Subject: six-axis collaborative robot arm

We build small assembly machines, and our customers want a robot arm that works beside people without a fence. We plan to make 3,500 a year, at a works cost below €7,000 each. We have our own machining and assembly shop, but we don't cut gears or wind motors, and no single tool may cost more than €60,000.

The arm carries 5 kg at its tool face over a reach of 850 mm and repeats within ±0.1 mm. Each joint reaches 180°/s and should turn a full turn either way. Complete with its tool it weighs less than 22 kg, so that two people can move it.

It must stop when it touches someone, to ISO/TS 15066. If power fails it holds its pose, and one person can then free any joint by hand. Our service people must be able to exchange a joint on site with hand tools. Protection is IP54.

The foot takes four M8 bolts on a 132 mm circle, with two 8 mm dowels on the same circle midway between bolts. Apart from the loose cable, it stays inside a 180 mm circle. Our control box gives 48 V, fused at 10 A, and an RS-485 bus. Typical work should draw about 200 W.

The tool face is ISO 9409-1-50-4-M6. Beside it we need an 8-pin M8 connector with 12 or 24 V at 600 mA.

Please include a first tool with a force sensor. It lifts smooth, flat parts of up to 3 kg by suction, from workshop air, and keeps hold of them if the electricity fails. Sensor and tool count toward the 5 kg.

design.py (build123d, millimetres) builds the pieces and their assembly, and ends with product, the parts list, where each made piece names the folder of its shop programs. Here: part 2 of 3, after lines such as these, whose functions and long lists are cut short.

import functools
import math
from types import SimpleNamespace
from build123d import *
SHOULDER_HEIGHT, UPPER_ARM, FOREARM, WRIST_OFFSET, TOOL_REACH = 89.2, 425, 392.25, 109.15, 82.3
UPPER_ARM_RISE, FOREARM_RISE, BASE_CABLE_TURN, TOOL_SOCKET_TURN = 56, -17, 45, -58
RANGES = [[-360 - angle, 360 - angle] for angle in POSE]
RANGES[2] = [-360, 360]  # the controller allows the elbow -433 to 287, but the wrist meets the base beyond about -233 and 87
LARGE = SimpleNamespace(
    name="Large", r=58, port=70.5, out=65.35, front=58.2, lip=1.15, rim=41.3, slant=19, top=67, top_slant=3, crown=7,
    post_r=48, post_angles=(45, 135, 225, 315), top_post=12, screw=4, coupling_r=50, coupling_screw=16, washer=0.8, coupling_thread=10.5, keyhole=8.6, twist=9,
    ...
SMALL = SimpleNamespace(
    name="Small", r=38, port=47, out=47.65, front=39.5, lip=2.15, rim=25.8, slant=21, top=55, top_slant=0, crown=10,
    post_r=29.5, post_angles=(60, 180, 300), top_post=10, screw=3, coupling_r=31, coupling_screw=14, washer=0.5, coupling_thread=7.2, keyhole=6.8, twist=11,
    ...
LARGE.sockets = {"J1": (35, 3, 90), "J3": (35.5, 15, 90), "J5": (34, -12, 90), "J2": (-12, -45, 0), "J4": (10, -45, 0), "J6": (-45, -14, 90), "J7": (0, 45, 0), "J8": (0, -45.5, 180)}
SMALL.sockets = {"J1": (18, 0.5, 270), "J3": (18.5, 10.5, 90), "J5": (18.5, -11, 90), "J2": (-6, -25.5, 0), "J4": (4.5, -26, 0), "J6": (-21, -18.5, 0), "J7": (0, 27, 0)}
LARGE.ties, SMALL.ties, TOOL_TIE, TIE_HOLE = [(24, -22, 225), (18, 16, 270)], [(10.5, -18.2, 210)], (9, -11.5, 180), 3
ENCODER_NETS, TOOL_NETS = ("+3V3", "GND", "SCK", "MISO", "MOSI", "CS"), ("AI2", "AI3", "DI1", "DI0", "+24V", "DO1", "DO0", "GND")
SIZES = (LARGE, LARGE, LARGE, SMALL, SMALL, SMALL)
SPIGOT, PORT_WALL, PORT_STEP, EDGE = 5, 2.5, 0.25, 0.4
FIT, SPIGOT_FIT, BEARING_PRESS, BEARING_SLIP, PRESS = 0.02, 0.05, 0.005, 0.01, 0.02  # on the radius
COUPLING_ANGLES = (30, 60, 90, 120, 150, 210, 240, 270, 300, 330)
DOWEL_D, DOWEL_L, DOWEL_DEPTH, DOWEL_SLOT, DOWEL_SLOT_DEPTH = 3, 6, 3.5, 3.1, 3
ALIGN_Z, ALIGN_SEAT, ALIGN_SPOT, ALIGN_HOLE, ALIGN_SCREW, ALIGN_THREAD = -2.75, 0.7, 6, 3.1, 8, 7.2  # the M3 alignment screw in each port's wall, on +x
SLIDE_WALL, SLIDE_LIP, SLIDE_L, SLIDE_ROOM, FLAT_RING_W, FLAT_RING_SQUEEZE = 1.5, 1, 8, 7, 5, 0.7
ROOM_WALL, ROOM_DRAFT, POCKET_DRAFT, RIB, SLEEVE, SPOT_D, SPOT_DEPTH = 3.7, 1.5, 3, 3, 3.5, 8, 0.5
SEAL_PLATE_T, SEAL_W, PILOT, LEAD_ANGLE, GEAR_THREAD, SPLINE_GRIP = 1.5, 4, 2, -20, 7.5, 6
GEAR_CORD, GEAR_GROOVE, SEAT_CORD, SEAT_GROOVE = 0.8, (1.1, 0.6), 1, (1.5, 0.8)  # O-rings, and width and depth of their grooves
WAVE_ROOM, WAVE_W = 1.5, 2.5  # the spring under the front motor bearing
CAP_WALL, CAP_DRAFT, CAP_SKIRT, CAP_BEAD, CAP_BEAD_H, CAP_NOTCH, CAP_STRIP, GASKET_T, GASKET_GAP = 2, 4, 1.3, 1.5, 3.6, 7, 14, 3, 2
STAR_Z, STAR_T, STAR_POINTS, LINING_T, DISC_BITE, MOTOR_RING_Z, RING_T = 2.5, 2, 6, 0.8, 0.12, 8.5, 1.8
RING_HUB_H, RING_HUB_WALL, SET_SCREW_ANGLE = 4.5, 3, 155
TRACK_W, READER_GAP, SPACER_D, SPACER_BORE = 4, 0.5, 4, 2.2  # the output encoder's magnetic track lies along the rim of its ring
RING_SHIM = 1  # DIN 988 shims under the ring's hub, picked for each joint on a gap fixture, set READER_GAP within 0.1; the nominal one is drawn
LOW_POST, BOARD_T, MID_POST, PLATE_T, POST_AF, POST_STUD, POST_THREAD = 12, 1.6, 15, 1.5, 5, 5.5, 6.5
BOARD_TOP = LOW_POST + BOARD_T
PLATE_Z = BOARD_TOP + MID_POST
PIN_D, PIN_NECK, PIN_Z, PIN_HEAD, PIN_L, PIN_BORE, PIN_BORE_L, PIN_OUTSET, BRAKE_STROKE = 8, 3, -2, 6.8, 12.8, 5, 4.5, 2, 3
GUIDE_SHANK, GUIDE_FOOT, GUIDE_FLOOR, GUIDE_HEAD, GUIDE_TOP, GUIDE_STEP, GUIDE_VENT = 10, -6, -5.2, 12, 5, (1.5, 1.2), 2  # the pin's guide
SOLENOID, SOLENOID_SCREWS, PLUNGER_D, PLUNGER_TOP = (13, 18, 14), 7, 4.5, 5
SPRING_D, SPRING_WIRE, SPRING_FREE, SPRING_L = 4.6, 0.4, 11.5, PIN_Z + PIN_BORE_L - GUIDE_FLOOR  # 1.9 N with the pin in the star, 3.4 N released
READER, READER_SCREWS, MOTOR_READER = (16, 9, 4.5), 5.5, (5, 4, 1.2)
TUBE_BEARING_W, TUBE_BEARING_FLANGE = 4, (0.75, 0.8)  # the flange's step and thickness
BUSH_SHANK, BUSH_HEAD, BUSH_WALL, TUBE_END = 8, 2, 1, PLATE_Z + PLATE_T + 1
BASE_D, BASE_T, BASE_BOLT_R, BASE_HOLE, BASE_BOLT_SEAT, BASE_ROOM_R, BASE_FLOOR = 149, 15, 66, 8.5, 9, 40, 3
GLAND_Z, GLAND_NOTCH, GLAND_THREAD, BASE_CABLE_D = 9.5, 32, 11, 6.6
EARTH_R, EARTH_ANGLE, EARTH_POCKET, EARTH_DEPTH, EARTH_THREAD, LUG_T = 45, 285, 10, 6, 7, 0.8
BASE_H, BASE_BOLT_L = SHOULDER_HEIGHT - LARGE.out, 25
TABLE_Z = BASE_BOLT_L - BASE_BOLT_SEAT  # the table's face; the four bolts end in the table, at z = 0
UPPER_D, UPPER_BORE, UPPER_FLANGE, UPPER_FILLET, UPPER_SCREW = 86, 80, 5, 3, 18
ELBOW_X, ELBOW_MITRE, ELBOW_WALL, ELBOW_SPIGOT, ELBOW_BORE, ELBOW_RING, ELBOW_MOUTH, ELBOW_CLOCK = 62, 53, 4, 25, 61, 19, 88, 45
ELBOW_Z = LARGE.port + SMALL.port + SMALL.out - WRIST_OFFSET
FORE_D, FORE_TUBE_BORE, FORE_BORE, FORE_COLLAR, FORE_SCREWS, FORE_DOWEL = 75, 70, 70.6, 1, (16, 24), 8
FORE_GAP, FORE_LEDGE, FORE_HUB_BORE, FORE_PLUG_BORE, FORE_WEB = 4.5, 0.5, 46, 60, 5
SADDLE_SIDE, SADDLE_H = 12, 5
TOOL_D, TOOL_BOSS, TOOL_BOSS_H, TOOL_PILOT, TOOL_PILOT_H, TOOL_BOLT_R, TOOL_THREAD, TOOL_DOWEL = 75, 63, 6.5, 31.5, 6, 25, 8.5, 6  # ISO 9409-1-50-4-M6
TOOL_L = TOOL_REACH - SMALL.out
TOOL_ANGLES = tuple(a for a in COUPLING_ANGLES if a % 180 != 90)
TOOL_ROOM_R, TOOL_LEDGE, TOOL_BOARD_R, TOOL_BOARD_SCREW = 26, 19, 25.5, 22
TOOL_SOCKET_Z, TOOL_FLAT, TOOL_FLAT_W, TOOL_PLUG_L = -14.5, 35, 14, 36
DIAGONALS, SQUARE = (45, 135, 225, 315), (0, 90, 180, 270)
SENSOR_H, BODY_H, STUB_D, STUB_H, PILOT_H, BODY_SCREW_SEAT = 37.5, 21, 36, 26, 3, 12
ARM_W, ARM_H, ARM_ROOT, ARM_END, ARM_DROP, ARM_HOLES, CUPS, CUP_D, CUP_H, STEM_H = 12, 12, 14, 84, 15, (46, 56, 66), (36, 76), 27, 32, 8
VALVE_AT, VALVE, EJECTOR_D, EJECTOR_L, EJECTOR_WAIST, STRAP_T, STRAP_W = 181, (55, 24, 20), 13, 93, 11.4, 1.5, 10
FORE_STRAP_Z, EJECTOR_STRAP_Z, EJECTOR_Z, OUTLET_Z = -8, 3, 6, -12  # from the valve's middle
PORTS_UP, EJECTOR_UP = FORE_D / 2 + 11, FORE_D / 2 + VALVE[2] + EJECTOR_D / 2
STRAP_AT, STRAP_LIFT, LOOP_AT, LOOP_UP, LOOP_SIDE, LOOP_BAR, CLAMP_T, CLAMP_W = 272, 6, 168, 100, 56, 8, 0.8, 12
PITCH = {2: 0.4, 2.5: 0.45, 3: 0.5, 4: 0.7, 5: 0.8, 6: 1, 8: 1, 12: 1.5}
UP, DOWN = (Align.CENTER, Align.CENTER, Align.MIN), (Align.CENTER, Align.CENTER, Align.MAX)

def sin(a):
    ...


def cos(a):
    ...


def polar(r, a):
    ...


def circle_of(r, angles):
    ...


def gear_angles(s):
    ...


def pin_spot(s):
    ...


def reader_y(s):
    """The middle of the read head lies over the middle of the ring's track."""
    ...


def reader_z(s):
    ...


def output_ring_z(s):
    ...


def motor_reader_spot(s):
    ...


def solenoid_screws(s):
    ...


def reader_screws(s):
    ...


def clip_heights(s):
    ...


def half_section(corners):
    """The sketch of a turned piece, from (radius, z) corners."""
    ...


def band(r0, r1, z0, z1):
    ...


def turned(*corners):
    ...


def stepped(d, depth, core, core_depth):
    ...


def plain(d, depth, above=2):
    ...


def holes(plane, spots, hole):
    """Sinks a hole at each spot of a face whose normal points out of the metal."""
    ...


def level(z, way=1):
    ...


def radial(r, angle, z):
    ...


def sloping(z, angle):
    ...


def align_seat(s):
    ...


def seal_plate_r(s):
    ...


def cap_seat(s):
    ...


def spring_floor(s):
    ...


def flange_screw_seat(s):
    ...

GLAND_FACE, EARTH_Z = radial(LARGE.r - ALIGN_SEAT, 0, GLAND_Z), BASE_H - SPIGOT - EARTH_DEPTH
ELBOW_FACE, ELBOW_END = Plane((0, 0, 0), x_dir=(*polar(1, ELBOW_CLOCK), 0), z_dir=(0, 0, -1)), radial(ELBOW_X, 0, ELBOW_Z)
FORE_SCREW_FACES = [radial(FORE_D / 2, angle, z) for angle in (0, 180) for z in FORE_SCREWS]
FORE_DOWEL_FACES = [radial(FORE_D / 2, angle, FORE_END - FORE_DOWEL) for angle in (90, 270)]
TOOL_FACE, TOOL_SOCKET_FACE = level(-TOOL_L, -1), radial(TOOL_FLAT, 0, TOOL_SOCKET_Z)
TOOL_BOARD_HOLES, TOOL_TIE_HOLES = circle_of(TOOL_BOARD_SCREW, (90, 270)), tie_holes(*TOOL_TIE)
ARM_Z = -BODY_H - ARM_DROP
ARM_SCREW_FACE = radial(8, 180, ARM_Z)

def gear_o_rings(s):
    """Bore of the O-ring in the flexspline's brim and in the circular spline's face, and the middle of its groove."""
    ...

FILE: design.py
def make_stator(s):
    (low, high), bore, rim = s.stack, s.rotor_r + 0.5, s.stator_r - 0.03
    return turned((bore, low), (bore + 1.5, low), (bore + 1.5, low - s.end_turn, 1.5), (rim - 1.5, low - s.end_turn, 1.5), (rim - 1.5, low), (rim, low), (rim, high, EDGE),
                  (rim - 1.5, high), (rim - 1.5, high + s.end_turn, 1), (bore + 1.5, high + s.end_turn, 1.5), (bore + 1.5, high), (bore, high))


def make_rotor(s):
    return turned((s.rotor_seat / 2, s.stack[0], 0.25), (s.rotor_r, s.stack[0]), (s.rotor_r, s.stack[1], 0.5), (s.rotor_seat / 2, s.stack[1]))


def ball_row(r, low, high):
    middle, half = (low + high) / 2, (high - low) / 5
    return [(r, low), (r, middle - half), (r + half, middle), (r, middle + half), (r, high)]


def make_inner_ring(s):
    return turned((s.journal / 2, 0, 0.3), *ball_row(s.bearing_split / 2, 0, s.bearing_w), (s.journal / 2, s.bearing_w, 0.3))


def make_outer_ring(s):
    return turned(*ball_row(s.bearing_split / 2 + 2 * FIT, 0, s.bearing_w), (s.bearing_d / 2, s.bearing_w, 0.3), (s.bearing_d / 2, 0, 0.3))


def make_tube_inner_ring(s):
    bore, top = s.tube_journal / 2, TUBE_BEARING_FLANGE[1]
    return turned((bore, top - TUBE_BEARING_W, 0.2), *ball_row(bore + 1.2, top - TUBE_BEARING_W, top), (bore, top, 0.2))


def make_tube_outer_ring(s):
    """Its flange lies on z = 0."""
    rim, (flange, top) = s.tube_bearing_d / 2, TUBE_BEARING_FLANGE
    return turned(*ball_row(s.tube_journal / 2 + 1.2 + 2 * FIT, top - TUBE_BEARING_W, top), (rim + flange, top), (rim + flange, 0), (rim, 0), (rim, top - TUBE_BEARING_W, 0.3))


def make_wave_spring(s):
    """Three waves, which stand DISC_BITE into flange and bearing."""
    outside, rise = s.bearing_d / 2 - 0.25, WAVE_ROOM - s.wave_t + 2 * DISC_BITE
    rims = [Edge.make_spline([Vector(*polar(r, a), rise * (1 + cos(3 * a)) / 2 - DISC_BITE) for a in range(0, 360, 15)], periodic=True) for r in (outside - WAVE_W, outside)]
    with BuildPart() as part:
        add(Solid.extrude(Face.make_surface_from_curves(*rims), (0, 0, s.wave_t)))
    return part.part


def make_o_ring(bore, cord):
    with BuildPart() as part:
        Torus((bore + cord) / 2, cord / 2)
    return part.part


def make_shaft_seal(s):
    lip, rim = s.seal_seat / 2, s.seal_d / 2 + FIT
    return turned((lip, -3), (lip + 0.9, -3), (lip + 1.5, -1), (rim - 1, -1), (rim - 1, -SEAL_W), (rim, -SEAL_W), (rim, 0, EDGE), (lip + 0.6, 0))


def make_circlip(s):
    with BuildPart() as part:
        with BuildSketch():
            Circle(s.journal / 2 + 2.2)
            Circle(s.clip_groove / 2, mode=Mode.SUBTRACT)
            Rectangle(s.journal, 2, align=(Align.MIN, Align.CENTER), mode=Mode.SUBTRACT)
        extrude(amount=s.clip_t)
    return part.part


def make_disc_spring(s):
    """Part of the way from free to fitted: it stands DISC_BITE into what it presses on either side."""
    (outer, inner, t), rise = s.disc, s.disc_cone / 4 + 2 * DISC_BITE
    return turned((inner / 2, rise), (outer / 2, 0), (outer / 2, t), (inner / 2, rise + t))


def make_motor_ring(s):
    bore, foot = s.journal / 2, clip_heights(s)[1] + s.clip_t - s.deck - MOTOR_RING_Z
    return turned((bore, foot, 0.3), (bore + 1.5, foot), (bore + 1.5, 0), (bore + 4, 0), (bore + 4, RING_T), (bore, RING_T))


def set_screw_face(s):
    return radial(s.tube_journal / 2 + RING_HUB_WALL, SET_SCREW_ANGLE, RING_HUB_H / 2)


def make_output_ring(s):
    bore, rim, top = s.tube_journal / 2, s.output_ring_d / 2, s.output_ring_h
    with BuildPart() as part:
        revolve(half_section([(bore, 0), (bore + RING_HUB_WALL, 0), (bore + RING_HUB_WALL, RING_HUB_H), (rim, RING_HUB_H), (rim, top), (bore, top)]), Axis.Z)
        holes(set_screw_face(s), [(0, 0)], plain(3, RING_HUB_WALL + 1))
    return part.part


def make_ring_shim(s):
    bore = s.tube_journal / 2
    return turned(*band(bore + 0.07, bore + RING_HUB_WALL, 0, RING_SHIM))  # DIN 988, bore D12


def make_reader_spacer():
    return turned(*band(SPACER_BORE / 2, SPACER_D / 2, 0, SMALL.reader_spacer))


def make_motor_reader():
    with BuildPart() as part:
        Box(*MOTOR_READER, align=DOWN)
    return part.part


def make_output_reader():
    with BuildPart() as part:
        Box(*READER, align=DOWN)
        holes(level(0), [(READER_SCREWS, 0), (-READER_SCREWS, 0)], plain(2, READER[2]))
    return part.part


def make_solenoid():
    """Its closed case keeps the pull-in pulse's field from the output encoder's ring."""
    # coil and conical pole are left out
    bore = PLUNGER_D / 2 + 0.05
    with BuildPart() as part:
        Box(*SOLENOID, align=DOWN)
        revolve(half_section([(0, 0), (bore, 0), (bore, -2), (3.8, -2), (3.8, -8 - BRAKE_STROKE), (bore, -8 - BRAKE_STROKE), (bore, -SOLENOID[2]), (0, -SOLENOID[2])]), Axis.Z, mode=Mode.SUBTRACT)
        holes(level(0), [(0, SOLENOID_SCREWS), (0, -SOLENOID_SCREWS)], plain(2, 4.5))
    return part.part


def make_plunger():
    """Its flat foot only pushes on the brake pin, so the two needn't be in line. A finger on its top frees the joint."""
    r, foot = PLUNGER_D / 2, PIN_Z + PIN_L - PLATE_Z
    return turned((0, foot), (r, foot, 0.3), (r, -8), (3.75, -8), (3.75, -2), (r, -2), (r, PLUNGER_TOP, 0.5), (0, PLUNGER_TOP))


def make_post(length):
    with BuildPart() as part:
        with BuildSketch():
            RegularPolygon(POST_AF / 2, 6, major_radius=False, rotation=30)
        extrude(amount=length)
        Cylinder(1.5, POST_STUD, align=DOWN)
        holes(level(length), [(0, 0)], plain(3, POST_STUD))
    return part.part


def make_socket(d, thread_l, collar, nose, pins):
    """A round panel connector: its thread points to -z, its pins stand in the open nose."""
    with BuildPart() as part:
        revolve(half_section([(0, -thread_l), (d / 2, -thread_l, 0.5), (d / 2, nose, EDGE), (d / 2 - 1, nose), (d / 2 - 1, nose - 5), (0, nose - 5)]), Axis.Z)
        with BuildSketch():
            RegularPolygon(d / 2 + 1, 6, major_radius=False, rotation=30)
        extrude(amount=collar)
        with BuildSketch(level(nose - 5)):
            with PolarLocations(d / 4, pins):
                Circle(d / 20)
        extrude(amount=4)
    return part.part


def make_base_gland():
    with BuildPart() as part:
        revolve(half_section([(0, -8), (6, -8), (6, 5.5), (8.4, 5.5), (8.35, 16), (7.95, 17.1), (6, 22), (0, 22)]), Axis.Z)
        with BuildSketch():
            RegularPolygon(7.5, 6, major_radius=False)
        extrude(amount=3.5)
        Hole(BASE_CABLE_D / 2)
    return part.part


def make_tie_saddle():
    r = ELBOW_BORE / 2
    with BuildPart() as part:
        with Locations((r - SADDLE_H / 2, 0, 0)):
            Box(SADDLE_H, SADDLE_SIDE, SADDLE_SIDE)
            Box(1.8, SADDLE_SIDE, 4, mode=Mode.SUBTRACT)
        with Locations(*[(r - SADDLE_H, side * SADDLE_SIDE / 2, 0) for side in (1, -1)]):
            Box(SADDLE_H + 1.8, 7, SADDLE_SIDE, mode=Mode.SUBTRACT)
        Cylinder(r, SADDLE_SIDE, rotation=(0, 0, 180), mode=Mode.INTERSECT)
    return part.part


def make_tool_plug():
    return turned((0, 11), (4, 11), (4, 4), (5, 4), (5, 14), (4.4, 14), (4.4, 26), (2.8, TOOL_PLUG_L), (0, TOOL_PLUG_L))


SENSOR_SCREW_FACES = [radial(TOOL_D / 2 - 2.5, angle, -15) for angle in range(20, 360, 45)]


def make_wrist_sensor():
    r = TOOL_D / 2
    with BuildPart() as part:
        revolve(half_section([(0, PILOT_H), (TOOL_PILOT / 2 - FIT, PILOT_H, 0.5), (TOOL_PILOT / 2 - FIT, 0), (r + 1, 0, 1), (r + 1, -10, 0.8), (r - 0.5, -10), (r - 0.5, -SENSOR_H, 1),
                              (TOOL_PILOT / 2, -SENSOR_H, 0.5), (TOOL_PILOT / 2, 4 - SENSOR_H), (0, 4 - SENSOR_H)]), Axis.Z)
        face = level(-SENSOR_H, -1)
        holes(face, circle_of(TOOL_BOLT_R, DIAGONALS), stepped(11, SENSOR_H - 9, 6.6, SENSOR_H + 1))
        holes(face, circle_of(TOOL_BOLT_R, SQUARE), plain(6, 10))
        for seat in SENSOR_SCREW_FACES:  # the screws of its shell
            holes(seat, [(0, 0)], plain(4.2, 0, 3))
            holes(seat, [(0, 0)], plain(2, 6))
    return part.part


def make_suction_cup():
    r = CUP_D / 2
    return turned((3, 0), (6, 0), (7, -8), (r - 1, -15), (r - 1, -18), (r - 4, -22), (r, -CUP_H + 1), (r, -CUP_H), (r - 1, -CUP_H), (r - 5.5, -22), (r - 2.5, -16.5), (5, -9), (3, -9))


def make_cup_stem():
    with BuildPart() as part:
        revolve(half_section([(0, 5), (2.5, 5, EDGE), (2.5, 0), (3.5, 0), (3.5, 2 - STEM_H), (5, 2 - STEM_H), (5, -STEM_H), (3.3, -STEM_H), (3.3, -STEM_H - 9), (4, -STEM_H - 9), (2.8, -STEM_H - 11.5), (0, -STEM_H - 11.5)]), Axis.Z)
        with BuildSketch():
            RegularPolygon(4, 6, major_radius=False)
        extrude(amount=-6)
        Hole(1.25)
    return part.part


def make_hose_fitting(height):
    """A push-in fitting with a side port; the tall one is a tee, open at the top too."""
    with BuildPart() as part:
        revolve(half_section([(0, -5), (2.5, -5, EDGE), (2.5, 0), (4.5, 0), (4.5, height, 0.5), (0, height)]), Axis.Z)
        with Locations(radial(0, 0, 4.2)):
            Cylinder(3.5, 10, align=UP)
            Cylinder(1.2, 10, align=UP, mode=Mode.SUBTRACT)
        holes(level(-5, -1), [(0, 0)], plain(2.5, height + 5 if height > 10 else 11))
    return part.part


def make_valve():
    """Air valve on a saddle; the tube's axis is z, +x is up. Without current the way from the rear port to the side port is open."""
    r, (length, width, height) = FORE_D / 2, VALVE
    with BuildPart() as part:
        with Locations((r + height / 2 - 1.5, 0, 0)):
            Box(height + 3, width, length)
        chamfer(part.faces().sort_by(Axis.X)[-1].edges(), 3)
        Cylinder(r, length, mode=Mode.SUBTRACT)
        with Locations((r, 0, (FORE_STRAP_Z + EJECTOR_STRAP_Z) / 2)):
            Box(2 * (STRAP_T + 2.1), width, EJECTOR_STRAP_Z - FORE_STRAP_Z + STRAP_W + 1, mode=Mode.SUBTRACT)
        with Locations((r + 1, 0, 0)):  # the bar that the straps pass over
            Box(2, 8, length)
        holes(level(-length / 2, -1), [(PORTS_UP, 0)], stepped(6, 8, 2.5, length / 2 + OUTLET_Z + 2))  # inlet
        holes(Plane.ZX.offset(width / 2), [(OUTLET_Z, PORTS_UP)], stepped(6, 8, 2.2, width / 2))  # outlet
    return part.part


def make_ejector_strap():
    """A band round the valve and the ejector's waist."""
    r, low, high, half = EJECTOR_WAIST / 2, FORE_D / 2 + STRAP_T + 2.1, FORE_D / 2 + VALVE[2] - 3, VALVE[1] / 2
    reach = math.hypot(high - EJECTOR_UP, half)
    x, y = polar(r, math.degrees(math.atan2(half, high - EJECTOR_UP) - math.acos(r / reach)))
    with BuildPart() as part:
        with BuildSketch() as hull:
            with BuildLine():
                Polyline((EJECTOR_UP + x, y), (high, half), (low, half), (low, -half), (high, -half), (EJECTOR_UP + x, -y))
                ThreePointArc((EJECTOR_UP + x, -y), (EJECTOR_UP + r, 0), (EJECTOR_UP + x, y))
            make_face()
            inside = hull.sketch
            offset(amount=STRAP_T)
            add(inside, mode=Mode.SUBTRACT)
        extrude(amount=STRAP_W / 2, both=True)
    return part.part


def make_strap(r, width, thickness, lift=0):
    """A band round a tube and over a bar, 8 wide, that stands lift high on its +x side."""
    with BuildPart() as part:
        with BuildSketch() as hull:
            if lift:
                reach = math.hypot(r + lift, 4)
                leave = math.degrees(math.asin(4 / reach) + math.acos(r / reach))
                with BuildLine():
                    Polyline(polar(r, -leave), (r + lift, -4), (r + lift, 4), polar(r, leave))
                    ThreePointArc(polar(r, leave), (-r, 0), polar(r, -leave))
                make_face()
            else:
                Circle(r)
            inside = hull.sketch
            offset(amount=thickness)
            add(inside, mode=Mode.SUBTRACT)
        extrude(amount=width / 2, both=True)
    return part.part


def make_hose_clamp():
    with BuildPart() as part:
        add(make_strap(UPPER_D / 2, CLAMP_W, CLAMP_T, 2))
        with Locations(radial(UPPER_D / 2 + 5, -42, 0)):  # worm housing
            Cylinder(4.6, 16, rotation=(90, 0, 0))
            Cylinder(3.5, 26, rotation=(90, 0, 0))
    return part.part


def make_hose_guide():
    r = UPPER_D / 2
    with BuildPart() as part:
        with BuildSketch():
            with Locations((LOOP_UP, 0)):
                RectangleRounded(LOOP_SIDE, LOOP_SIDE, 12)
                RectangleRounded(LOOP_SIDE - 2 * LOOP_BAR, LOOP_SIDE - 2 * LOOP_BAR, 6, mode=Mode.SUBTRACT)
        extrude(amount=5, both=True)
        fillet(part.edges().filter_by(Plane.XY), 2)
        with Locations(radial(r, 0, 0)):
            Box(24, 8, 8, align=UP)
        with Locations(radial(r + 5, 0, 0)):
            Box(12, 14, LOOP_UP - LOOP_SIDE / 2 - r - 2, align=UP)
        with Locations(radial(r + 2, 0, 0)):
            Box(CLAMP_W + 0.4, 10, CLAMP_T + 0.4, align=UP, mode=Mode.SUBTRACT)
    return part.part


def make_ejector():
    r, half, waist, middle = EJECTOR_D / 2, EJECTOR_L / 2, EJECTOR_WAIST / 2, EJECTOR_STRAP_Z - EJECTOR_Z
    with BuildPart() as part:
        revolve(half_section([(3, -half), (r, -half, 1), (r, middle - 6), (waist, middle - 6), (waist, middle + 6), (r, middle + 6), (r, half, 1),
                              (3, half), (3, half - 12), (1, half - 14), (1, 14 - half), (3, 12 - half)]), Axis.Z)
        holes(radial(r, 90, 22), [(0, 0)], plain(5, r))  # exhaust
    return part.part


# ---- Standard parts
def make_screw(d, length, kind="ISO4762"):
    head, key = {2: (3.8, 1.5), 3: (5.5, 2.5), 4: (7, 3), 5: (8.5, 4), 6: (10, 5), 8: (13, 6)}[d]
    crown = {"ISO4762": [(d / 2, 0), (head / 2, 0), (head / 2, d, d / 10)], "ISO7380": [(d / 2, 0), (0.95 * d, 0), (0.87 * d, 0.22 * d), (0.42 * d, 0.55 * d)], "ISO10642": [(d / 2, -0.62 * d), (1.12 * d, 0)]}[kind]
    top = crown[-1][1]
    with BuildPart() as part:
        revolve(half_section([(0, -length), (d / 2, -length, 0.12 * d), *crown, (0, top)]), Axis.Z)
        with BuildSketch(level(top)):
            RegularPolygon((key if kind == "ISO4762" else key - 0.5) / 2, 6, major_radius=False)
        extrude(amount=-0.45 * d, mode=Mode.SUBTRACT)
    return part.part


def make_set_screw():
    with BuildPart() as part:
        revolve(half_section([(0, -RING_HUB_WALL), (1.5, -RING_HUB_WALL, 0.35), (1.5, 0), (0, 0)]), Axis.Z)
        with BuildSketch():
            RegularPolygon(0.75, 6, major_radius=False)
        extrude(amount=-1.2, mode=Mode.SUBTRACT)
    return part.part


def make_coupling_screw(s):
    """Hexagon screw with a captive ISO 7092 washer."""
    across, high = {3: (5.5, 2), 4: (7, 2.8)}[s.screw]
    with BuildPart() as part:
        revolve(half_section([(0, -s.coupling_screw), (s.screw / 2, -s.coupling_screw, EDGE), (s.screw / 2, -s.washer), (s.screw, -s.washer), (s.screw, 0), (0, 0)]), Axis.Z)
        with BuildSketch():
            RegularPolygon(across / 2, 6, major_radius=False, rotation=30)
        extrude(amount=high)
    return part.part


def make_dowel():
    r = DOWEL_D / 2 + 0.004  # ISO 2338 m6
    return turned((0, 0), (r, 0, 0.3), (r, DOWEL_L, 0.3), (0, DOWEL_L))


# ---- Where the joints stand
def frame(origin, z, x):
    return Plane(origin, x_dir=x, z_dir=z).location


def rising(angle):
    return Vector(-cos(angle), 0, sin(angle))


def point(place, x=0, y=0, z=0):
    return [round(v, 4) for v in (place * Pos(x, y, z)).position]


def way(place, x=0, y=0, z=0):
    return [round(v, 6) for v in (place * Pos(x, y, z)).position - place.position]


SIDE, WRIST_STEP = Vector(0, 1, 0), SMALL.port + SMALL.out
SHOULDER_AT = Vector(0, -LARGE.port - LARGE.out, TABLE_Z + SHOULDER_HEIGHT)
ELBOW_AT = SHOULDER_AT + rising(UPPER_ARM_RISE) * UPPER_ARM
WRIST_AT = ELBOW_AT + SIDE * (LARGE.out + ELBOW_Z) + rising(FOREARM_RISE) * FOREARM
HOUSINGS = [frame((0, 0, SHOULDER_AT.Z), (0, 0, 1), -SIDE), frame(SHOULDER_AT, -SIDE, rising(UPPER_ARM_RISE)), frame(ELBOW_AT, -SIDE, -rising(UPPER_ARM_RISE)),
            frame(WRIST_AT, SIDE, -rising(FOREARM_RISE)), frame(WRIST_AT - SIDE * WRIST_STEP, (1, 0, 0), SIDE), frame(WRIST_AT + (rising(0) - SIDE) * WRIST_STEP, (0, 0, 1), (1, 0, 0))]
PORTS = [place * radial(s.port, 0, 0).location for place, s in zip(HOUSINGS, SIZES)]
TABLE = Pos(0, 0, TABLE_Z)
BASE = TABLE * Rot(0, 0, BASE_CABLE_TURN)
ELBOW = frame(ELBOW_AT + SIDE * LARGE.out, SIDE, rising(FOREARM_RISE))
SADDLE = ELBOW * ELBOW_END.location * Pos(0, 0, ELBOW_SPIGOT - 8)
TOOL = HOUSINGS[5] * Pos(0, 0, -SMALL.out) * Rot(0, 0, TOOL_SOCKET_TURN)
SENSOR = TOOL * Pos(0, 0, -TOOL_L)
HOLDER = SENSOR * Pos(0, 0, -SENSOR_H) * Rot(0, 0, -90)
COUPLINGS = [BASE * Pos(0, 0, BASE_H), PORTS[0], ELBOW * ELBOW_FACE.location, PORTS[4], PORTS[5], TOOL]
ON_UPPER_ARM = frame(SHOULDER_AT, rising(UPPER_ARM_RISE), rising(UPPER_ARM_RISE + 90))
ON_VALVE = frame(WRIST_AT + rising(FOREARM_RISE) * (VALVE_AT - FOREARM), rising(FOREARM_RISE), rising(FOREARM_RISE + 90))
AXES = ("base", "shoulder", "elbow", "wrist 1", "wrist 2", "wrist 3")
LINKS = ("foot", "turret", "upper arm", "forearm", "wrist link 1", "wrist link 2", "tool")

# ---- Parts list: each copy's place, body and step. Posts and screws take thread locker, but for the caps' screws, which come out without turning a post.
AL, BRIGHT, GREY, BLUE = "aluminium 6061-T6", "aluminium", "#77736f paint", "#9fc6ea plastic"
PIECES, PLACES, BODIES = {}, {}, {link: [] for link in LINKS}
JOINS, JOINTS, COUPLES, FOLLOWERS, DRIVES, STOPS, SPRINGS, MODULES = [], [], [], [], [], [], [], []


def made(name, material, finish, **more):
    PIECES[name] = {"folder": name.lower().replace(" ", "_"), "material": material, "finish": finish, **more}
    return name


def bought(name, what, finish=None, material=None, grams=None, **more):
    PIECES[name] = {"bought": what, **({"finish": finish, "material": material, "grams": grams} if finish else {}), **more}
    return name


def screw(d, length, kind="ISO4762"):
    return bought({"ISO4762": "Cap", "ISO7380": "Button", "ISO10642": "Countersunk"}[kind] + f" screw M{d}x{length}", f"{kind} M{d}x{length}")


def threads(d, spots, z0, z1, male=False):
    return [{"male": male, "d": d, "pitch": PITCH[d], "from": [*spot, z0], "to": [*spot, z1]} for spot in spots]


def post(length):
    return bought(f"Post M3x{length}", f"hexagon spacer M3 x {length}, male-female", "nickel", "brass C360", length / 8, threads=threads(3, [(0, 0)], 0, -POST_STUD, True) + threads(3, [(0, 0)], length, length - POST_STUD))


def put(piece, body, *places):
    """Adds copies of a piece to a body, and gives their names."""
    known = PLACES.setdefault(piece, [])
    names = [f"{piece}-{len(known) + k + 1}" for k in range(len(places))]
    known += places
    BODIES.setdefault(body, []).extend(names)
    return names


def pattern(place, face, spots):
    return [place * face.location * Pos(*spot) for spot in spots]


def step(names, place, travel, x=0, y=0, z=0, **more):
    return {"put": names, "from": way(place, x, y, z), "travel": travel, **more}


def group(name, first, *steps):
    return {"group": name, "steps": [{"put": first}, *steps]}


def join(one, other, how):
    JOINS.append([one[0], other[0], how])


def dowel_step(s, coupling, body, carrier):
    pin = put(bought("Dowel", f"ISO2338 {DOWEL_D}x{DOWEL_L}"), body, coupling * Pos(-s.coupling_r, 0, -SPIGOT - DOWEL_DEPTH))
    join(pin, carrier, "press")
    return step(pin, coupling, 15, z=1)


def coupling_steps(s, coupling, body, carrier, angles=COUPLING_ANGLES):
    """The dowel, and the screws started loosely, stand in the part that a keyhole flange is twisted onto."""
    kind = bought(f"{s.name} coupling screw", f"hexagon screw with captive washer ISO 10644 M{s.screw}x{s.coupling_screw} A2-80", "stainless steel", "stainless steel 304", s.screw - 1.8,
                  threads=threads(s.screw, [(0, 0)], 0, -s.coupling_screw, True))
    screws = put(kind, body, *[coupling * Rot(0, 0, a) * Pos(s.coupling_r, 0, s.lip + s.washer) for a in angles])
    return [dowel_step(s, coupling, body, carrier), step(screws, coupling, 25, z=1)]


def output_steps(k, carrier, angles=COUPLING_ANGLES):
    return coupling_steps(SIZES[k], COUPLINGS[k], MODULES[k].output, carrier, angles)


def align_step(s, coupling, body):
    return step(put(screw(3, ALIGN_SCREW), body, coupling * align_seat(s).location), coupling, 15, x=1)

def tube_screw_steps(screws, port):
    return [{"put": [name], "path": [way(port, z=25), way(port, *polar(20, angle))]} for name, angle in zip(screws, COUPLING_ANGLES)]


def twist_steps(name, s, coupling, body, flat_ring, side=-1):
    """The flat ring is parked on the housing and the slide ring pushed back. After the twist an open spanner tightens the screws crosswise through the gap,
    M4 to 3 N m and M3 to 1.3 N m, which holds 280 and 80 N m or more by friction. The alignment screw then locks the twist, and the rings close the gap."""
    twist = step([f"@{name}"], coupling, 40, z=side, turn={"at": point(coupling), "axis": way(coupling, z=1), "angle": -side * s.twist})
    return [twist, align_step(s, coupling, body), {"put": flat_ring, "in_place": "opened"}]


def mount_steps(name, k):
    return twist_steps(name, SIZES[k], COUPLINGS[k], MODULES[k].output, MODULES[k].flat_ring, 1 if k < 2 else -1)


def o_ring(bore, cord):
    return bought(f"O-ring {bore:g}x{cord:g}", f"ORING {bore:g}x{cord:g}")


def joint_module(k):
    """One joint, built on the bench. Base and shoulder move their own housing; the others move their flange."""
    s, axis, at, large = SIZES[k], AXES[k], HOUSINGS[k], SIZES[k] is LARGE
    case, output = (LINKS[k + 1], LINKS[k]) if k < 2 else (LINKS[k], LINKS[k + 1])
    spin, push, catch, out, n = f"{axis} rotor", f"{axis} plunger", f"{axis} brake pin", COUPLINGS[k] * Pos(0, 0, s.out), s.name
    deck = at * Pos(0, 0, s.deck)
    brake, coil, posts = deck * Pos(*pin_spot(s)), deck * Pos(*pin_spot(s), PLATE_Z), circle_of(s.post_r, s.post_angles)
    gear = f"hollow strain wave reducer size {25 if large else 14}, ratio 100, with crossed roller bearing"
    motor = "frameless servo motor 48 V, " + ("84 x 28.5, 1.45 Nm 8.6 A rated, 2 Nm 12 A peak" if large else "54 x 17, 0.2 Nm 1.3 A rated, 0.4 Nm 2.5 A peak")
    solenoid_kind = "push solenoid in a closed steel case, 48 ohm, conical pole, held at 1.5 W with 5 N; pulls in on 48 V for 50 ms with 3 N at 3 mm stroke"
    fine, absolute = f"incremental magnetic ring encoder 3.3 V, bore {s.journal}", "absolute magnetic encoder"
    sealed = f"ball bearing {s.bearing}-2RS with contact seals and C3 clearance, {s.journal} x {s.bearing_d} x {s.bearing_w}"
    flanged = f"flanged ball bearing {s.tube_bearing}-ZZ, {s.tube_journal} x {s.tube_bearing_d} x {TUBE_BEARING_W}"

    shell = put(made(f"{n} housing", "aluminium A356", GREY), case, at)
    inner = bought(f"{n} bearing inner ring", sealed, "steel", "bearing steel 100Cr6", 8 if large else 3)
    outer = bought(f"{n} bearing outer ring", sealed, "steel", "bearing steel 100Cr6", 14 if large else 5)
    rear = put(outer, case, at * Pos(0, 0, s.bulkhead)) + put(inner, spin, at * Pos(0, 0, s.bulkhead))
    front = put(outer, output, at * Pos(0, 0, s.spline_face - s.bearing_w)) + put(inner, spin, at * Pos(0, 0, s.spline_face - s.bearing_w))
    stator = put(bought(f"{n} stator", motor, "copper", "electrical steel M270-35A", 490 if large else 145), case, at)
    rotor = put(bought(f"{n} rotor", motor, "nickel", "mild steel S235", 259 if large else 29), spin, at)
    shaft = put(made(f"{n} motor axle", "alloy steel 42CrMo4", "steel"), spin, at)
    seal_plate = put(made(f"{n} seal plate", AL, BRIGHT), case, at)
    seal = put(bought(f"{n} shaft seal", f"radial shaft seal {s.seal_seat} x {s.seal_d} x {SEAL_W} NBR", "black rubber", "rubber NBR", 3 if large else 2), case, at * Pos(0, 0, s.gear_seat))
    flex = put(bought(f"{n} flexspline", gear, "steel", "alloy steel 42CrMo4", 540 if large else 180), case, at)
    spline = put(bought(f"{n} circular spline", gear, "steel", "alloy steel 42CrMo4", 570 if large else 150,
                        threads=threads(s.screw, circle_of(s.spline_screw_r, gear_angles(s)), s.spline_face, s.spline_face + SPLINE_GRIP + 1.5)), output, out)
    wave = put(bought(f"{n} wave generator", gear, "steel", "bearing steel 100Cr6", 200 if large else 42), spin, at)
    brim_ring, face_ring = (put(o_ring(bore, GEAR_CORD), body, at * Pos(0, 0, z)) for (bore, z), body in zip(gear_o_rings(s), (case, output)))
    gear_screws = put(screw(s.screw, s.gear_screw), case, *pattern(at, level(s.gear_front, -1), circle_of(s.gear_screw_r, gear_angles(s))))
    slide = put(made(f"{n} slide ring", "PTFE", "light grey plastic"), case, at)
    flat = put(made(f"{n} flat ring", "rubber NBR", "black rubber"), case, at * Pos(0, 0, -s.front - FLAT_RING_W))
    flange = put(made(f"{n} output flange", "aluminium 7075-T6", BRIGHT), output, out)
    tube = put(made(f"{n} wire tube", AL, BRIGHT), output, out)
    preload = put(bought(f"{n} wave spring", f"wave spring washer for a bearing of {s.bearing_d} mm, {80 if large else 40} N at {WAVE_ROOM} mm", "blackened steel", "spring steel", 1 if large else 0.4, flexible=True),
                  output, at * Pos(0, 0, spring_floor(s)))
    seat_ring = put(o_ring(s.bearing_d, SEAT_CORD), output, at * Pos(0, 0, s.spline_face - s.bearing_w / 2))
    flange_screws = put(screw(s.screw, s.flange_screw), output, *pattern(out, level(flange_screw_seat(s), -1), circle_of(s.spline_screw_r, gear_angles(s))))
    clips = put(bought(f"{n} retaining ring", f"circlip DIN 471 {s.journal} x {s.clip_t}", "blackened steel", "spring steel", 1.9 if large else 0.8, flexible=True), spin, *[at * Pos(0, 0, z) * Rot(0, 0, 45) for z in clip_heights(s)])
    linings = put(made(f"{n} brake washer", "phosphor bronze", "bronze"), spin, deck * Pos(0, 0, STAR_Z - LINING_T), deck * Pos(0, 0, STAR_Z + STAR_T))
    star = put(made(f"{n} brake star", "steel C45", "blackened steel"), f"{axis} star", deck * Pos(0, 0, STAR_Z))
    discs = put(bought(f"{n} disc spring", "ball-bearing disc spring {} x {} x {}, {} N".format(*s.disc, s.disc_force), "blackened steel", "spring steel", 3.3 if large else 1.2, flexible=True), spin,
                *[deck * Pos(0, 0, STAR_Z + STAR_T + LINING_T - DISC_BITE + layer * s.disc[2]) for layer in range(s.discs)])
    motor_ring = put(bought(f"{n} motor encoder ring", fine, "dark grey plastic", "stainless steel 430", 6 if large else 4), spin, deck * Pos(0, 0, MOTOR_RING_Z))
    low_posts = put(post(LOW_POST), case, *pattern(deck, level(0), posts))
    board = put(made(f"{n} drive board", "FR4", "green"), case, deck * Pos(0, 0, LOW_POST))
    motor_reader = put(bought("Motor encoder reader", "solder-on magnetic read head 3.3 V, A/B output", "black plastic", "FR4", 0.1), case, deck * Pos(*motor_reader_spot(s), LOW_POST))
    mid_posts = put(post(MID_POST), case, *pattern(deck, level(BOARD_TOP), posts))
    hub, grub = deck * Pos(0, 0, output_ring_z(s)), set_screw_face(s).location
    shim = put(bought(f"{n} encoder shim", f"shim ring DIN 988 {s.tube_journal} x {s.tube_journal + 2 * RING_HUB_WALL} x {RING_SHIM}, thickness picked at assembly", "steel", "steel DC01", 1.3 if large else 1.1),
               output, hub * Pos(0, 0, -RING_SHIM))
    output_ring = put(bought(f"{n} output encoder ring", f"{absolute} ring on a hub, bore {s.tube_journal}, axial track {s.output_ring_d - 2 * TRACK_W} to {s.output_ring_d} across",
                             "dark grey plastic", "stainless steel 430", 15 if large else 8,
                             threads=[{"male": False, "d": 3, "pitch": PITCH[3], "from": point(grub), "to": point(grub, z=-RING_HUB_WALL)}]), output, hub)
    set_screw = put(bought("Set screw M3x3", "ISO4026 M3x3"), output, hub * grub)  # 0.05 N m on thread locker: enough for a ring of 15 g, and the tube's wall stays round
    plate = put(made(f"{n} rear plate", "aluminium 5052-H32", BRIGHT), case, deck * Pos(0, 0, PLATE_Z))
    steady = [put(bought(f"{n} tube bearing {ring} ring", flanged, "steel", "bearing steel 100Cr6", 2), body, deck * Pos(0, 0, PLATE_Z + PLATE_T))[0] for ring, body in (("outer", case), ("inner", output))]
    reader = put(bought("Output encoder reader", f"{absolute} read head 3.3 V, SPI", "black plastic", "FR4", 2, threads=threads(2, [(READER_SCREWS, 0), (-READER_SCREWS, 0)], 0, -READER[2])), case, deck * Pos(0, reader_y(s), reader_z(s)))
    spacers = put(bought("Reader spacer", f"round spacer {SPACER_D} x {SPACER_BORE} x {s.reader_spacer}", "brass", "brass C360", 0.2), case, *pattern(deck, level(reader_z(s)), reader_screws(s))) if s.reader_spacer else []
    solenoid = put(bought("Brake solenoid", solenoid_kind, "zinc steel", "mild steel S235", 19, threads=threads(2, [(0, SOLENOID_SCREWS), (0, -SOLENOID_SCREWS)], 0, -4.5)), case, coil)
    plunger = put(bought("Solenoid plunger", solenoid_kind, "steel", "mild steel S235", 4), push, coil)
    guide = put(made("Brake guide", "alloy steel 42CrMo4", "steel"), case, brake)
    spring = put(made("Brake spring", "spring steel", "steel"), case, brake * Pos(0, 0, GUIDE_FLOOR))
    pin = put(made("Brake pin", "steel C45", "steel"), catch, brake * Pos(0, 0, PIN_Z))
    small_screws = put(screw(2, 5), case, *pattern(deck, level(PLATE_Z + PLATE_T), solenoid_screws(s)))
    small_screws += put(screw(2, s.reader_screw), case, *pattern(deck, level(PLATE_Z + PLATE_T), reader_screws(s)))
    top_posts = put(post(s.top_post), case, *pattern(deck, level(PLATE_Z + PLATE_T), posts))
    bushes = put(made(f"{n} wire bush", "acetal (POM)", "black plastic"), output, deck * Pos(0, 0, TUBE_END), at * level(-s.out - SPIGOT, -1).location)
    cap_gasket = put(made(f"{n} gasket", "foam", "black rubber"), case, at * sloping(s.rim, s.slant).location)  # closed-cell EPDM, squeezed by a third
    lid = put(made(f"{n} cap", "PP", BLUE), case, at)
    cap_screws = put(screw(3, 6, "ISO7380"), case, *pattern(at, level(cap_seat(s) + CAP_WALL), posts))

    # The rear motor bearing locates the axle; the front one slides in the flange, on its spring. Both are pressed on by their inner rings, with the axle's far end on the anvil
    # So is the motor encoder's ring, before the output flange covers that end
    for one, other in ((rear[1:], shaft), (front[1:], shaft), (wave, shaft), (motor_ring, shaft), (seal, seal_plate), (seal_plate, shell), (guide, shell), (tube, flange), (flat, slide)):
        join(one, other, "press")
    for one, other in ((stator, shell), (rotor, shaft), (rear, shell), (steady, plate)):
        join(one, other, "glue")
    join(motor_reader, board, "solder")
    for bush in bushes:
        join([bush], tube, "snap")
    stroke = {"type": "slide", "on": case, "axis": way(at, z=-1), "range": [0, BRAKE_STROKE]}
    hinge = {"type": "hinge", "at": point(at), "axis": way(at, z=1)}
    JOINTS.extend([{"name": axis, "on": LINKS[k], "moves": LINKS[k + 1], "range": RANGES[k], "after": {f"{axis} brake": BRAKE_STROKE}, **hinge},
                   {"name": f"{axis} motor", "on": case, "moves": spin, "after": {f"{axis} brake": BRAKE_STROKE}, **hinge},
                   {"name": f"{axis} brake slip", "on": spin, "moves": f"{axis} star", "after": {f"{axis} brake": BRAKE_STROKE}, "holds_by": star + linings[1:], **hinge},
                   {"name": f"{axis} brake", "moves": push, "at": point(coil), **stroke},
                   {"name": f"{axis} catch", "moves": catch, "at": point(brake), **stroke}])
    FOLLOWERS.append({"joint": f"{axis} catch", "between": pin + plunger, "toward": -1})
    COUPLES.append({"follows": f"{axis} motor", "drive": axis, "ratio": -101 if k < 2 else 101, "between": wave + spline, "unit": True})
    DRIVES.append({"joint": axis, "by": stator + rotor, "rated": s.rated, "peak": s.peak, "speed": 180, "brake": True})
    STOPS.extend({"joint": f"{axis} brake", "at": end, "between": plunger + solenoid} for end in (0, BRAKE_STROKE))
    SPRINGS.append({"copy": spring[0], "from": [case, point(brake, z=GUIDE_FLOOR)], "to": [catch, point(brake, z=GUIDE_FLOOR + SPRING_L)]})

    def ahead(names):
        return step(names, at, 130, z=-1)

    def behind(names):
        return step(names, at, 70, z=1)

    def part(name):
        return [f"@{axis} {name}"]

    bench = [group(f"{axis} axle", shaft, behind(rotor), behind(rear)), group(f"{axis} seal", seal_plate, ahead(seal)),
             group(f"{axis} output", flange, behind(preload), behind(seat_ring), behind(tube), ahead(bushes[1:])), group(f"{axis} board", board, ahead(motor_reader)),
             group(f"{axis} plate", plate, behind(steady), *[ahead([spacer]) for spacer in spacers], ahead(reader), ahead(solenoid + plunger), behind(small_screws))]
    steps = [behind(guide), ahead(stator), ahead(part("axle")), ahead(part("seal")), ahead(brim_ring), ahead(flex + spline + wave), ahead(gear_screws), ahead(front),
             behind(spring), behind(pin), behind(clips[:1]), behind(linings[:1]), behind(star), behind(linings[1:]), *[behind([disc]) for disc in discs],
             behind(clips[1:]), behind(motor_ring), ahead(face_ring), ahead(slide), ahead(part("output")), ahead(flange_screws),
             behind(low_posts), behind(part("board")), behind(mid_posts), behind(shim), behind(output_ring), step(set_screw, hub * grub, 8, z=1),
             behind(part("plate")), behind(top_posts), behind(bushes[:1])]
    MODULES.append(SimpleNamespace(shell=shell, output=output, flat_ring=flat, bench=bench, steps=steps, closing=[behind(cap_gasket), behind(lid), behind(cap_screws)],
                                   board=board[0], stator=stator[0], solenoid=solenoid[0], reader=reader[0], bush=bushes[0], plate=plate[0], mid_posts=mid_posts))


def arm_order():
    for k in range(6):
        joint_module(k)
    shells = [module.shell for module in MODULES]
    plate = put(made("Base plate", AL, BRIGHT), "foot", BASE)
    gland = put(bought("Base gland", "GLAND M12"), "foot", BASE * GLAND_FACE.location * Rot(0, 0, 90))
    earth = put(screw(4, 6), "foot", BASE * Pos(*polar(EARTH_R, EARTH_ANGLE), EARTH_Z + LUG_T))
    bolts = put(screw(8, BASE_BOLT_L), "foot", *pattern(BASE, level(BASE_BOLT_SEAT), circle_of(BASE_BOLT_R, DIAGONALS)))
    upper = put(made("Upper tube", AL, BRIGHT), "upper arm", PORTS[1])
    upper_screws = [put(screw(4, UPPER_SCREW), "upper arm", *pattern(port, level(UPPER_FLANGE), circle_of(LARGE.coupling_r, COUPLING_ANGLES))) for port in PORTS[1:3]]
    elbow = put(made("Passive elbow", "aluminium A356", GREY), "forearm", ELBOW)
    saddle = put(bought("Tie saddle", "self-adhesive cable tie saddle 12 x 12", "black plastic", "PA6", 0.6), "forearm", SADDLE)
    fore = put(made("Forearm tube", AL, BRIGHT), "forearm", PORTS[3])
    fore_flange = put(made("Forearm flange", AL, BRIGHT), "forearm", PORTS[3])
    fore_ring = put("Small flat ring", "forearm", PORTS[3] * Pos(0, 0, SMALL.lip + (FORE_GAP - FLAT_RING_W) / 2))
    cross_dowels = put(bought("Dowel", f"ISO2338 {DOWEL_D}x{DOWEL_L}"), "forearm", *[PORTS[3] * face.offset(-DOWEL_L).location for face in FORE_DOWEL_FACES])
    cross_screws = put(screw(3, 8, "ISO10642"), "forearm", *[PORTS[3] * face.location for face in FORE_SCREW_FACES])
    tool = put(made("Tool flange", "aluminium 7075-T6", BRIGHT), "tool", TOOL)
    tool_board = put(made("Tool board", "FR4", "green"), "tool", TOOL * Pos(0, 0, -TOOL_LEDGE))
    board_screws = put(screw(2, 5), "tool", *pattern(TOOL, level(BOARD_T - TOOL_LEDGE), TOOL_BOARD_HOLES))
    socket = put(bought("Tool connector", "M8 8-pin panel connector with leads, 30 V 1.5 A", "nickel", "brass C360", 6, threads=threads(8, [(0, 0)], 0, -5.5, True) + threads(8, [(0, 0)], 2, 10, True)), "tool", TOOL * TOOL_SOCKET_FACE.location)
    for one, other in ((fore, elbow), (fore, fore_flange), (saddle, elbow)):
        join(one, other, "glue")
    for one, other in ((fore_ring, fore_flange), (cross_dowels, elbow), (cross_dowels[1:], elbow)):
        join(one, other, "press")
    ports = [output_steps(1, shells[0]), [dowel_step(LARGE, PORTS[1], "upper arm", shells[1])], [dowel_step(LARGE, PORTS[2], "upper arm", shells[2])],
             coupling_steps(SMALL, PORTS[3], "forearm", shells[3]), output_steps(3, shells[4]), output_steps(4, shells[5])]
    return [*[entry for axis, module, port in zip(AXES, MODULES, ports) for entry in (*module.bench, group(f"{axis} joint", module.shell, *module.steps, *port))],
            group("lower arm", elbow, step(saddle, ELBOW, 25, x=1), step(fore, ELBOW, 40, x=1), step(cross_dowels[:1], PORTS[3], 15, y=1), step(cross_dowels[1:], PORTS[3], 15, y=-1),
                  step(fore_flange, ELBOW, 40, x=1), step(cross_screws[:2], PORTS[3], 15, x=1), step(cross_screws[2:], PORTS[3], 15, x=-1), *output_steps(2, elbow)),
            group("tool flange", tool, step(tool_board, TOOL, 30, z=1), step(board_screws, TOOL, 30, z=1), step(socket, TOOL, 20, x=1), *output_steps(5, tool, TOOL_ANGLES)),
            {"put": plate}, step(gland, BASE, 30, x=1), step(earth, BASE, 25, z=1), step(bolts, BASE, 45, z=1), *output_steps(0, plate), *mount_steps("base joint", 0), *mount_steps("shoulder joint", 1),
            step(upper, PORTS[1], 30, z=1), *tube_screw_steps(upper_screws[0], PORTS[1]), align_step(LARGE, PORTS[1], "upper arm"),
            step(["@elbow joint"], PORTS[1], 30, z=1), *tube_screw_steps(upper_screws[1], PORTS[2]), align_step(LARGE, PORTS[2], "upper arm"), *mount_steps("lower arm", 2),
            *twist_steps("wrist 1 joint", SMALL, PORTS[3], "forearm", fore_ring), *mount_steps("wrist 2 joint", 3), *mount_steps("wrist 3 joint", 4), *mount_steps("tool flange", 5),
            *[entry for module in MODULES for entry in module.closing]]


def add_on_order():
    shell_threads = [{"male": False, "d": 2, "pitch": PITCH[2], "from": point(seat.location), "to": point(seat.location, z=-6)} for seat in SENSOR_SCREW_FACES]
    sensor = put(bought("Wrist sensor", "six-axis force torque sensor 300 N, 24 V 2 W", "black paint", AL, 300, threads=threads(6, circle_of(TOOL_BOLT_R, SQUARE), -SENSOR_H, 10 - SENSOR_H) + shell_threads), "tool", SENSOR)
    shell_steps = [step(put(screw(2, 5), "tool", SENSOR * seat.location), SENSOR * seat.location, 12, z=1) for seat in SENSOR_SCREW_FACES]
    sensor_screws = put(screw(6, 16), "tool", *pattern(SENSOR, level(-9, -1), circle_of(TOOL_BOLT_R, DIAGONALS)))
    holder = put(made("Cup holder", AL, "black anodised"), "tool", HOLDER)
    holder_screws = put(screw(6, 20), "tool", *pattern(HOLDER, level(-BODY_SCREW_SEAT, -1), circle_of(TOOL_BOLT_R, SQUARE)))
    arm = put(made("Cup arm", AL, "red anodised"), "tool", HOLDER * Pos(0, 0, ARM_Z))
    arm_screw = put(screw(5, 30), "tool", HOLDER * ARM_SCREW_FACE.location)
    stems = put(bought("Cup stem", "suction cup fitting M5", "brass", "brass C360", 5, threads=threads(5, [(0, 0)], 0, 5, True)), "tool", *[HOLDER * Pos(x, 0, ARM_Z - ARM_H / 2) for x in CUPS])
    cups = put(bought("Suction cup", f"bellows suction cup {CUP_D} mm", "#4f7fe0 rubber", "silicone", 4), "tool", *[HOLDER * Pos(x, 0, ARM_Z - ARM_H / 2 - STEM_H) for x in CUPS])
    elbow = put(bought("Hose elbow", "push-in elbow M5 for 4 mm hose", "nickel", "brass C360", 5, threads=threads(5, [(0, 0)], 0, -5, True)), "tool", HOLDER * Pos(CUPS[0], 0, ARM_Z + ARM_H / 2))
    tee = put(bought("Hose tee", "push-in run tee M5 for 6 and 4 mm hose", "nickel", "brass C360", 8, threads=threads(5, [(0, 0)], 0, -5, True)), "tool", HOLDER * Pos(CUPS[1], 0, ARM_Z + ARM_H / 2) * Rot(0, 0, 180))
    plug = put(bought("Tool plug", "M8 8-pin cable socket, solder type", "dark grey plastic", "PVC", 9, threads=threads(8, [(0, 0)], 4, 11)), "tool", TOOL * TOOL_SOCKET_FACE.location)
    valve = put(bought("Air valve", "normally open solenoid valve 24 V 1 W with push-in ports for 6 mm hose, on a tube saddle", "black plastic", "PA6", 55), "forearm", ON_VALVE)
    ejector = put(bought("Ejector", "in-line vacuum ejector for 6 mm hose", "#5fd6a0 plastic", "PA6", 15), "forearm", ON_VALVE * Pos(EJECTOR_UP, 0, EJECTOR_Z))
    fore_strap = put(bought("Forearm strap", "hook-and-loop strap 10 x 300", "black fabric", "fabric", 4), "forearm", ON_VALVE * Pos(0, 0, FORE_STRAP_Z))
    ejector_strap = put(bought("Ejector strap", "hook-and-loop strap 10 x 120", "black fabric", "fabric", 2), "forearm", ON_VALVE * Pos(0, 0, EJECTOR_STRAP_Z))
    upper_strap = put(bought("Upper arm strap", "hook-and-loop strap 12 x 350", "black fabric", "fabric", 5), "upper arm", ON_UPPER_ARM * Pos(0, 0, STRAP_AT))
    guide = put(bought("Hose guide", "hose guide loop 40 mm on a foot", "black plastic", "PA6", 20), "upper arm", ON_UPPER_ARM * Pos(0, 0, LOOP_AT))
    clamp = put(bought("Hose clamp", "worm-drive hose clamp 80-100", "stainless steel", "stainless steel 304", 28, flexible=True), "upper arm", ON_UPPER_ARM * Pos(0, 0, LOOP_AT))
    for one, other, how in ((cups, stems, "press"), (cups[1:], stems[1:], "press"), (fore_strap, valve, "tie"), (fore_strap, ["Forearm tube-1"], "tie"), (ejector_strap, valve, "tie"), (ejector_strap, ejector, "tie"),
                            (upper_strap, ["Upper tube-1"], "tie"), (clamp, ["Upper tube-1"], "clamp"), (clamp, guide, "clamp")):
        join(one, other, how)
    return [group("cups", arm, step(stems, HOLDER, 15, z=-1), step(cups, HOLDER, 20, z=-1), step(elbow + tee, HOLDER, 15, z=1)),
            group("sensor", sensor, *shell_steps), *[step(names, TOOL, 60, z=-1) for names in (["@sensor"], sensor_screws, holder, holder_screws)], step(["@cups"], HOLDER, 40, x=1), step(arm_screw, HOLDER, 50, x=-1),
            step(plug, TOOL, 20, x=1), step(valve, ON_VALVE, 20, x=1), {"put": fore_strap, "in_place": "tied"}, step(ejector, ON_VALVE, 20, x=1), {"put": ejector_strap, "in_place": "tied"},
            {"put": upper_strap, "in_place": "tied"}, step(guide, ON_UPPER_ARM, 20, x=1), {"put": clamp, "in_place": "threaded"}]


ORDER = arm_order() + add_on_order()
for outside in (f"Cap screw M4x{UPPER_SCREW}", f"Cap screw M3x{ALIGN_SCREW}", "Cap screw M2x5", "Cap screw M2x8", "Button screw M3x6", "Countersunk screw M3x8"):
    PIECES[outside]["finish"] = "stainless steel"
TABLE_BOLTS = [f"Cap screw M8x{BASE_BOLT_L}-{k}" for k in (1, 2, 3, 4)]


# ---- Sizes that are held closer than their process usually holds them
def close_sizes(s):
    """The press fits of the motor bearings, the motor encoder's ring and the wire tube stay tight, and the O-ring in the gear's brim keeps its squeeze."""
    journals = (s.spline_face - s.bearing_w / 2, s.bulkhead + s.bearing_w / 2, s.deck + MOTOR_RING_Z)
    ledge, port_floor = s.gear_seat + SEAL_PLATE_T, [s.port - SPIGOT, s.r - PORT_WALL - 1, 0]
    return {f"{s.name} motor axle": {"features": [{"at": [0, s.journal / 2 + BEARING_PRESS, z], "size": "js5"} for z in journals]},
            f"{s.name} wire tube": {"features": [{"at": [0, s.tube_journal / 2 + PRESS, -s.out], "size": "h6"}]},
            f"{s.name} housing": {"datums": [[0, s.gear_r - 1, s.gear_seat], [0, s.gear_r, s.gear_seat - 5], port_floor], "features": [{"at": [0, seal_plate_r(s) - 1, ledge], "place": 0.02}]},
            f"{s.name} seal plate": {"features": [{"at": [0, s.seal_seat, ledge], "place": 0.03}]}}


TOLERANCES = close_sizes(LARGE) | close_sizes(SMALL)

# ---- Wiring
# 48 V from the control box, fused there at 10 A; the controller paces the moves so that all joints together stay under that, but for seconds. The base cable also earths the arm.
# Power goes from board to board (J1, J2), and each thinner wire has its own fuse: AWG16 to the elbow; 5 A (J8) and AWG20 to wrist 1; 3 A and AWG22 from each wrist onward.
# The RS-485 bus (J3, J4) runs beside it, as a pair that is twisted from plug to plug; a TVS array guards each of its sockets.
# Each drive board: a three-phase bridge for its motor (J5; large 8.6 A, and 12 A for seconds; small 1.3 and 2.5 A), 12 V 0.6 A for the gates, and from that 3.3 V for both encoders (U10, J7).
# Each brake solenoid (J6) takes the 48 V: 1 A for 50 ms to pull in, one joint after the other, then chopped to 0.18 A.
# Tool board, behind its own 1 A fuse: 0.6 A at 12 V, or 24 V once its controller selects that (the net +24V), two inputs, two outputs and two analogue inputs at the M8 connector. Output 0 shuts the air valve, so the cups keep their load without power.
# The stop button is on the pendant: the drives slow the arm, then the control box cuts the 48 V, and the springs lift all six brake pins into their stars.
HARNESSES, LINES, TWISTED, SLEEVED = [], [], {"cover": "twisted"}, {"cover": "sleeve"}
TRUNKS = (("Base", "AWG16 PTFE flex", 10), ("Shoulder", "AWG16 silicone", 10), ("Upper arm", "AWG16 silicone", 10), ("Forearm", "AWG20 silicone", 4.3),
          ("Wrist 1", "AWG22 silicone", 3), ("Wrist 2", "AWG22 silicone", 1.7), ("Tool", "AWG22 silicone", 0.4))
FREE_LENGTHS = {"Large motor leads": [72], "Large brake leads": [20], "Large encoder leads": [34], "Small motor leads": [56], "Small brake leads": [15], "Small encoder leads": [16], "Tool connector leads": [16],
                "Base harness": [52, 34, 405, 51, 32, 113], "Shoulder harness": [50, 26, 53, 34, 335], "Upper arm harness": [44, 26, 44, 26, 484], "Forearm harness": [41, 34, 35, 18, 345, 322],
                "Wrist 1 harness": [22, 16, 35, 18, 210], "Wrist 2 harness": [22, 16, 35, 18, 210], "Tool harness": [22, 16, 25, 20, 252],
                "Air hose": [120, 154, 455], "Ejector hose": [175], "Vacuum hose": [740], "Branch hose": [20], "Valve cable": [650]}


def lead_end(copy, place, at, out, row, pitch):
    return {"on": copy, "by": "lead", "at": point(place, *at), "out": way(place, *out), "row": way(place, *row), "pitch": pitch}


def plug_end(board, ref, **more):
    return {"board": board, "ref": ref, "fitted_in_place": True, **more}


def via(place, *spots):
    return [point(place, *spot) for spot in spots]


def harness(name, after, ends, runs, holds={}, **content):
    """runs: from, points, to, and how the run is covered or laid."""
    lengths = FREE_LENGTHS.get(name.split(" at ")[0], [0] * len(runs))
    runs = [{"via": [start, length, *points, end], **(words[0] if words else {})} for (start, points, end, *words), length in zip(runs, lengths)]
    HARNESSES.append({"name": name, **({"after": after} if after else {}), "ends": ends, "holds": holds, "runs": runs, **content})


def joint_leads(k):
    s, m, deck = SIZES[k], MODULES[k], HOUSINGS[k] * Pos(0, 0, SIZES[k].deck)
    hole, (x, y, _), past = polar(s.lead_r, LEAD_ANGLE), s.sockets["J5"], s.board_flat + 3.5
    top = BOARD_TOP + (25 if s is LARGE else 17)
    for kind, end, ref, points, nets, wire, colours, amps in (
            ("motor", lead_end(m.stator, HOUSINGS[k], (*hole, s.stack[1] + s.end_turn), (0, 0, 1), (0, 1, 0), s.lead_hole / 4.2), "J5",
             via(deck, (*hole, 2), (past, y, 9), (past, y, top - 6), ((x + past) / 2, y, top)), "UVW", s.motor_wire, ("yellow", "green", "blue"), s.amps),
            ("brake", lead_end(m.solenoid, deck, (pin_spot(s)[0], -SOLENOID[1] / 2, PLATE_Z - 3), (0, -1, 0), (1, 0, 0), 1.5), "J6", [], ("+48V", "BRAKE"), "AWG28 PTFE", ("red", "black"), 0.18),
            ("encoder", lead_end(m.reader, deck, (0, reader_y(s) + READER[1] / 2, reader_z(s) - 2.5), (0, 1, 0), (1, 0, 0), 1), "J7", [], ENCODER_NETS, "AWG30 PTFE", ("red", "black", "yellow", "green", "blue", "white"), 0.03)):
        harness(f"{s.name} {kind} leads at {AXES[k]}", m.bush, {kind: end, "board": plug_end(m.board, ref)}, [(kind, points, "board")],
                wires=[[net, f"{kind}.{pin}", f"board.{pin}", f"{wire} {colour}", amps] for pin, (net, colour) in enumerate(zip(nets, colours), 1)])


def bridge_tie(copy, place, bridge, z):
    x, y, heading = bridge
    return {"tie": copy, "at": point(place, x, y, z), "along": way(place, *polar(1, heading))}


def board_side(k, through_tube):
    """A trunk's end in joint k: its two plugs, the tie that relieves them, and its way out through the wire tube or the port."""
    s, m, at, large = SIZES[k], MODULES[k], HOUSINGS[k], SIZES[k] is LARGE
    refs = ("J8" if k == 2 else "J2", "J4") if through_tube else ("J1", "J3")
    top, past, on_plate = s.top - 7, (s.board_flat + s.r - ROOM_WALL) / 2, s.deck + PLATE_Z + PLATE_T + (3.2 if large else 1.8)
    if through_tube:  # a coil over the rear plate winds and unwinds with the joint
        tie = bridge_tie(m.plate, at, s.ties[0], on_plate)
        coil = ((31, -5, 7), (27, 35, 0), (18, 85, 0), (9, 135, 2)) if large else ((19, -20, 6), (16, 25, 1), (12, 75, 0), (7, 125, 1))
        out = [(*polar(r, turn), top - drop) for r, turn, drop in coil] + [(0, 0, z) for z in (s.deck + TUBE_END, 0, -s.out)]
    elif large:
        tie = bridge_tie(m.plate, at, s.ties[1], on_plate)
        out = [(27, 27, on_plate), (40, 22, on_plate - 2), (past, 12, s.deck + 16), (s.stator_r + 10, 2, 10), (s.port - SPIGOT, 0, 0)]
    else:  # along a post
        post_at = at * Rot(0, 0, s.post_angles[0]) * Pos(s.post_r, 0, s.deck + BOARD_TOP)
        tie = {"tie": m.mid_posts[0], "at": point(post_at, -0.8, -POST_AF / 2 - 2.2, 9), "along": way(post_at, 0.15, 0, 1)}
        out = [(past - 3, 14, s.deck + 11), (s.stator_r + 6.5, 3, 7), (s.port - SPIGOT, 0, 0)]
    return SimpleNamespace(ends=[plug_end(m.board, ref) for ref in refs], tie=tie, out=via(at, *out))


def tool_side():
    """A little over half a turn gathers the wires in the tool flange; they are tied to the board."""
    tie = {**bridge_tie("Tool board-1", TOOL, TOOL_TIE, BOARD_T + 1.7 - TOOL_LEDGE), "after": "Tool connector-1"}
    return SimpleNamespace(ends=[plug_end("Tool board-1", ref, after="Tool connector-1") for ref in ("J1", "J3")], tie=tie,
                           out=via(TOOL, *[(*polar(r, turn), -9) for r, turn in ((21, 0), (20, 45), (19, 90), (16, 135), (9, 190))], (0, 0, -3)))
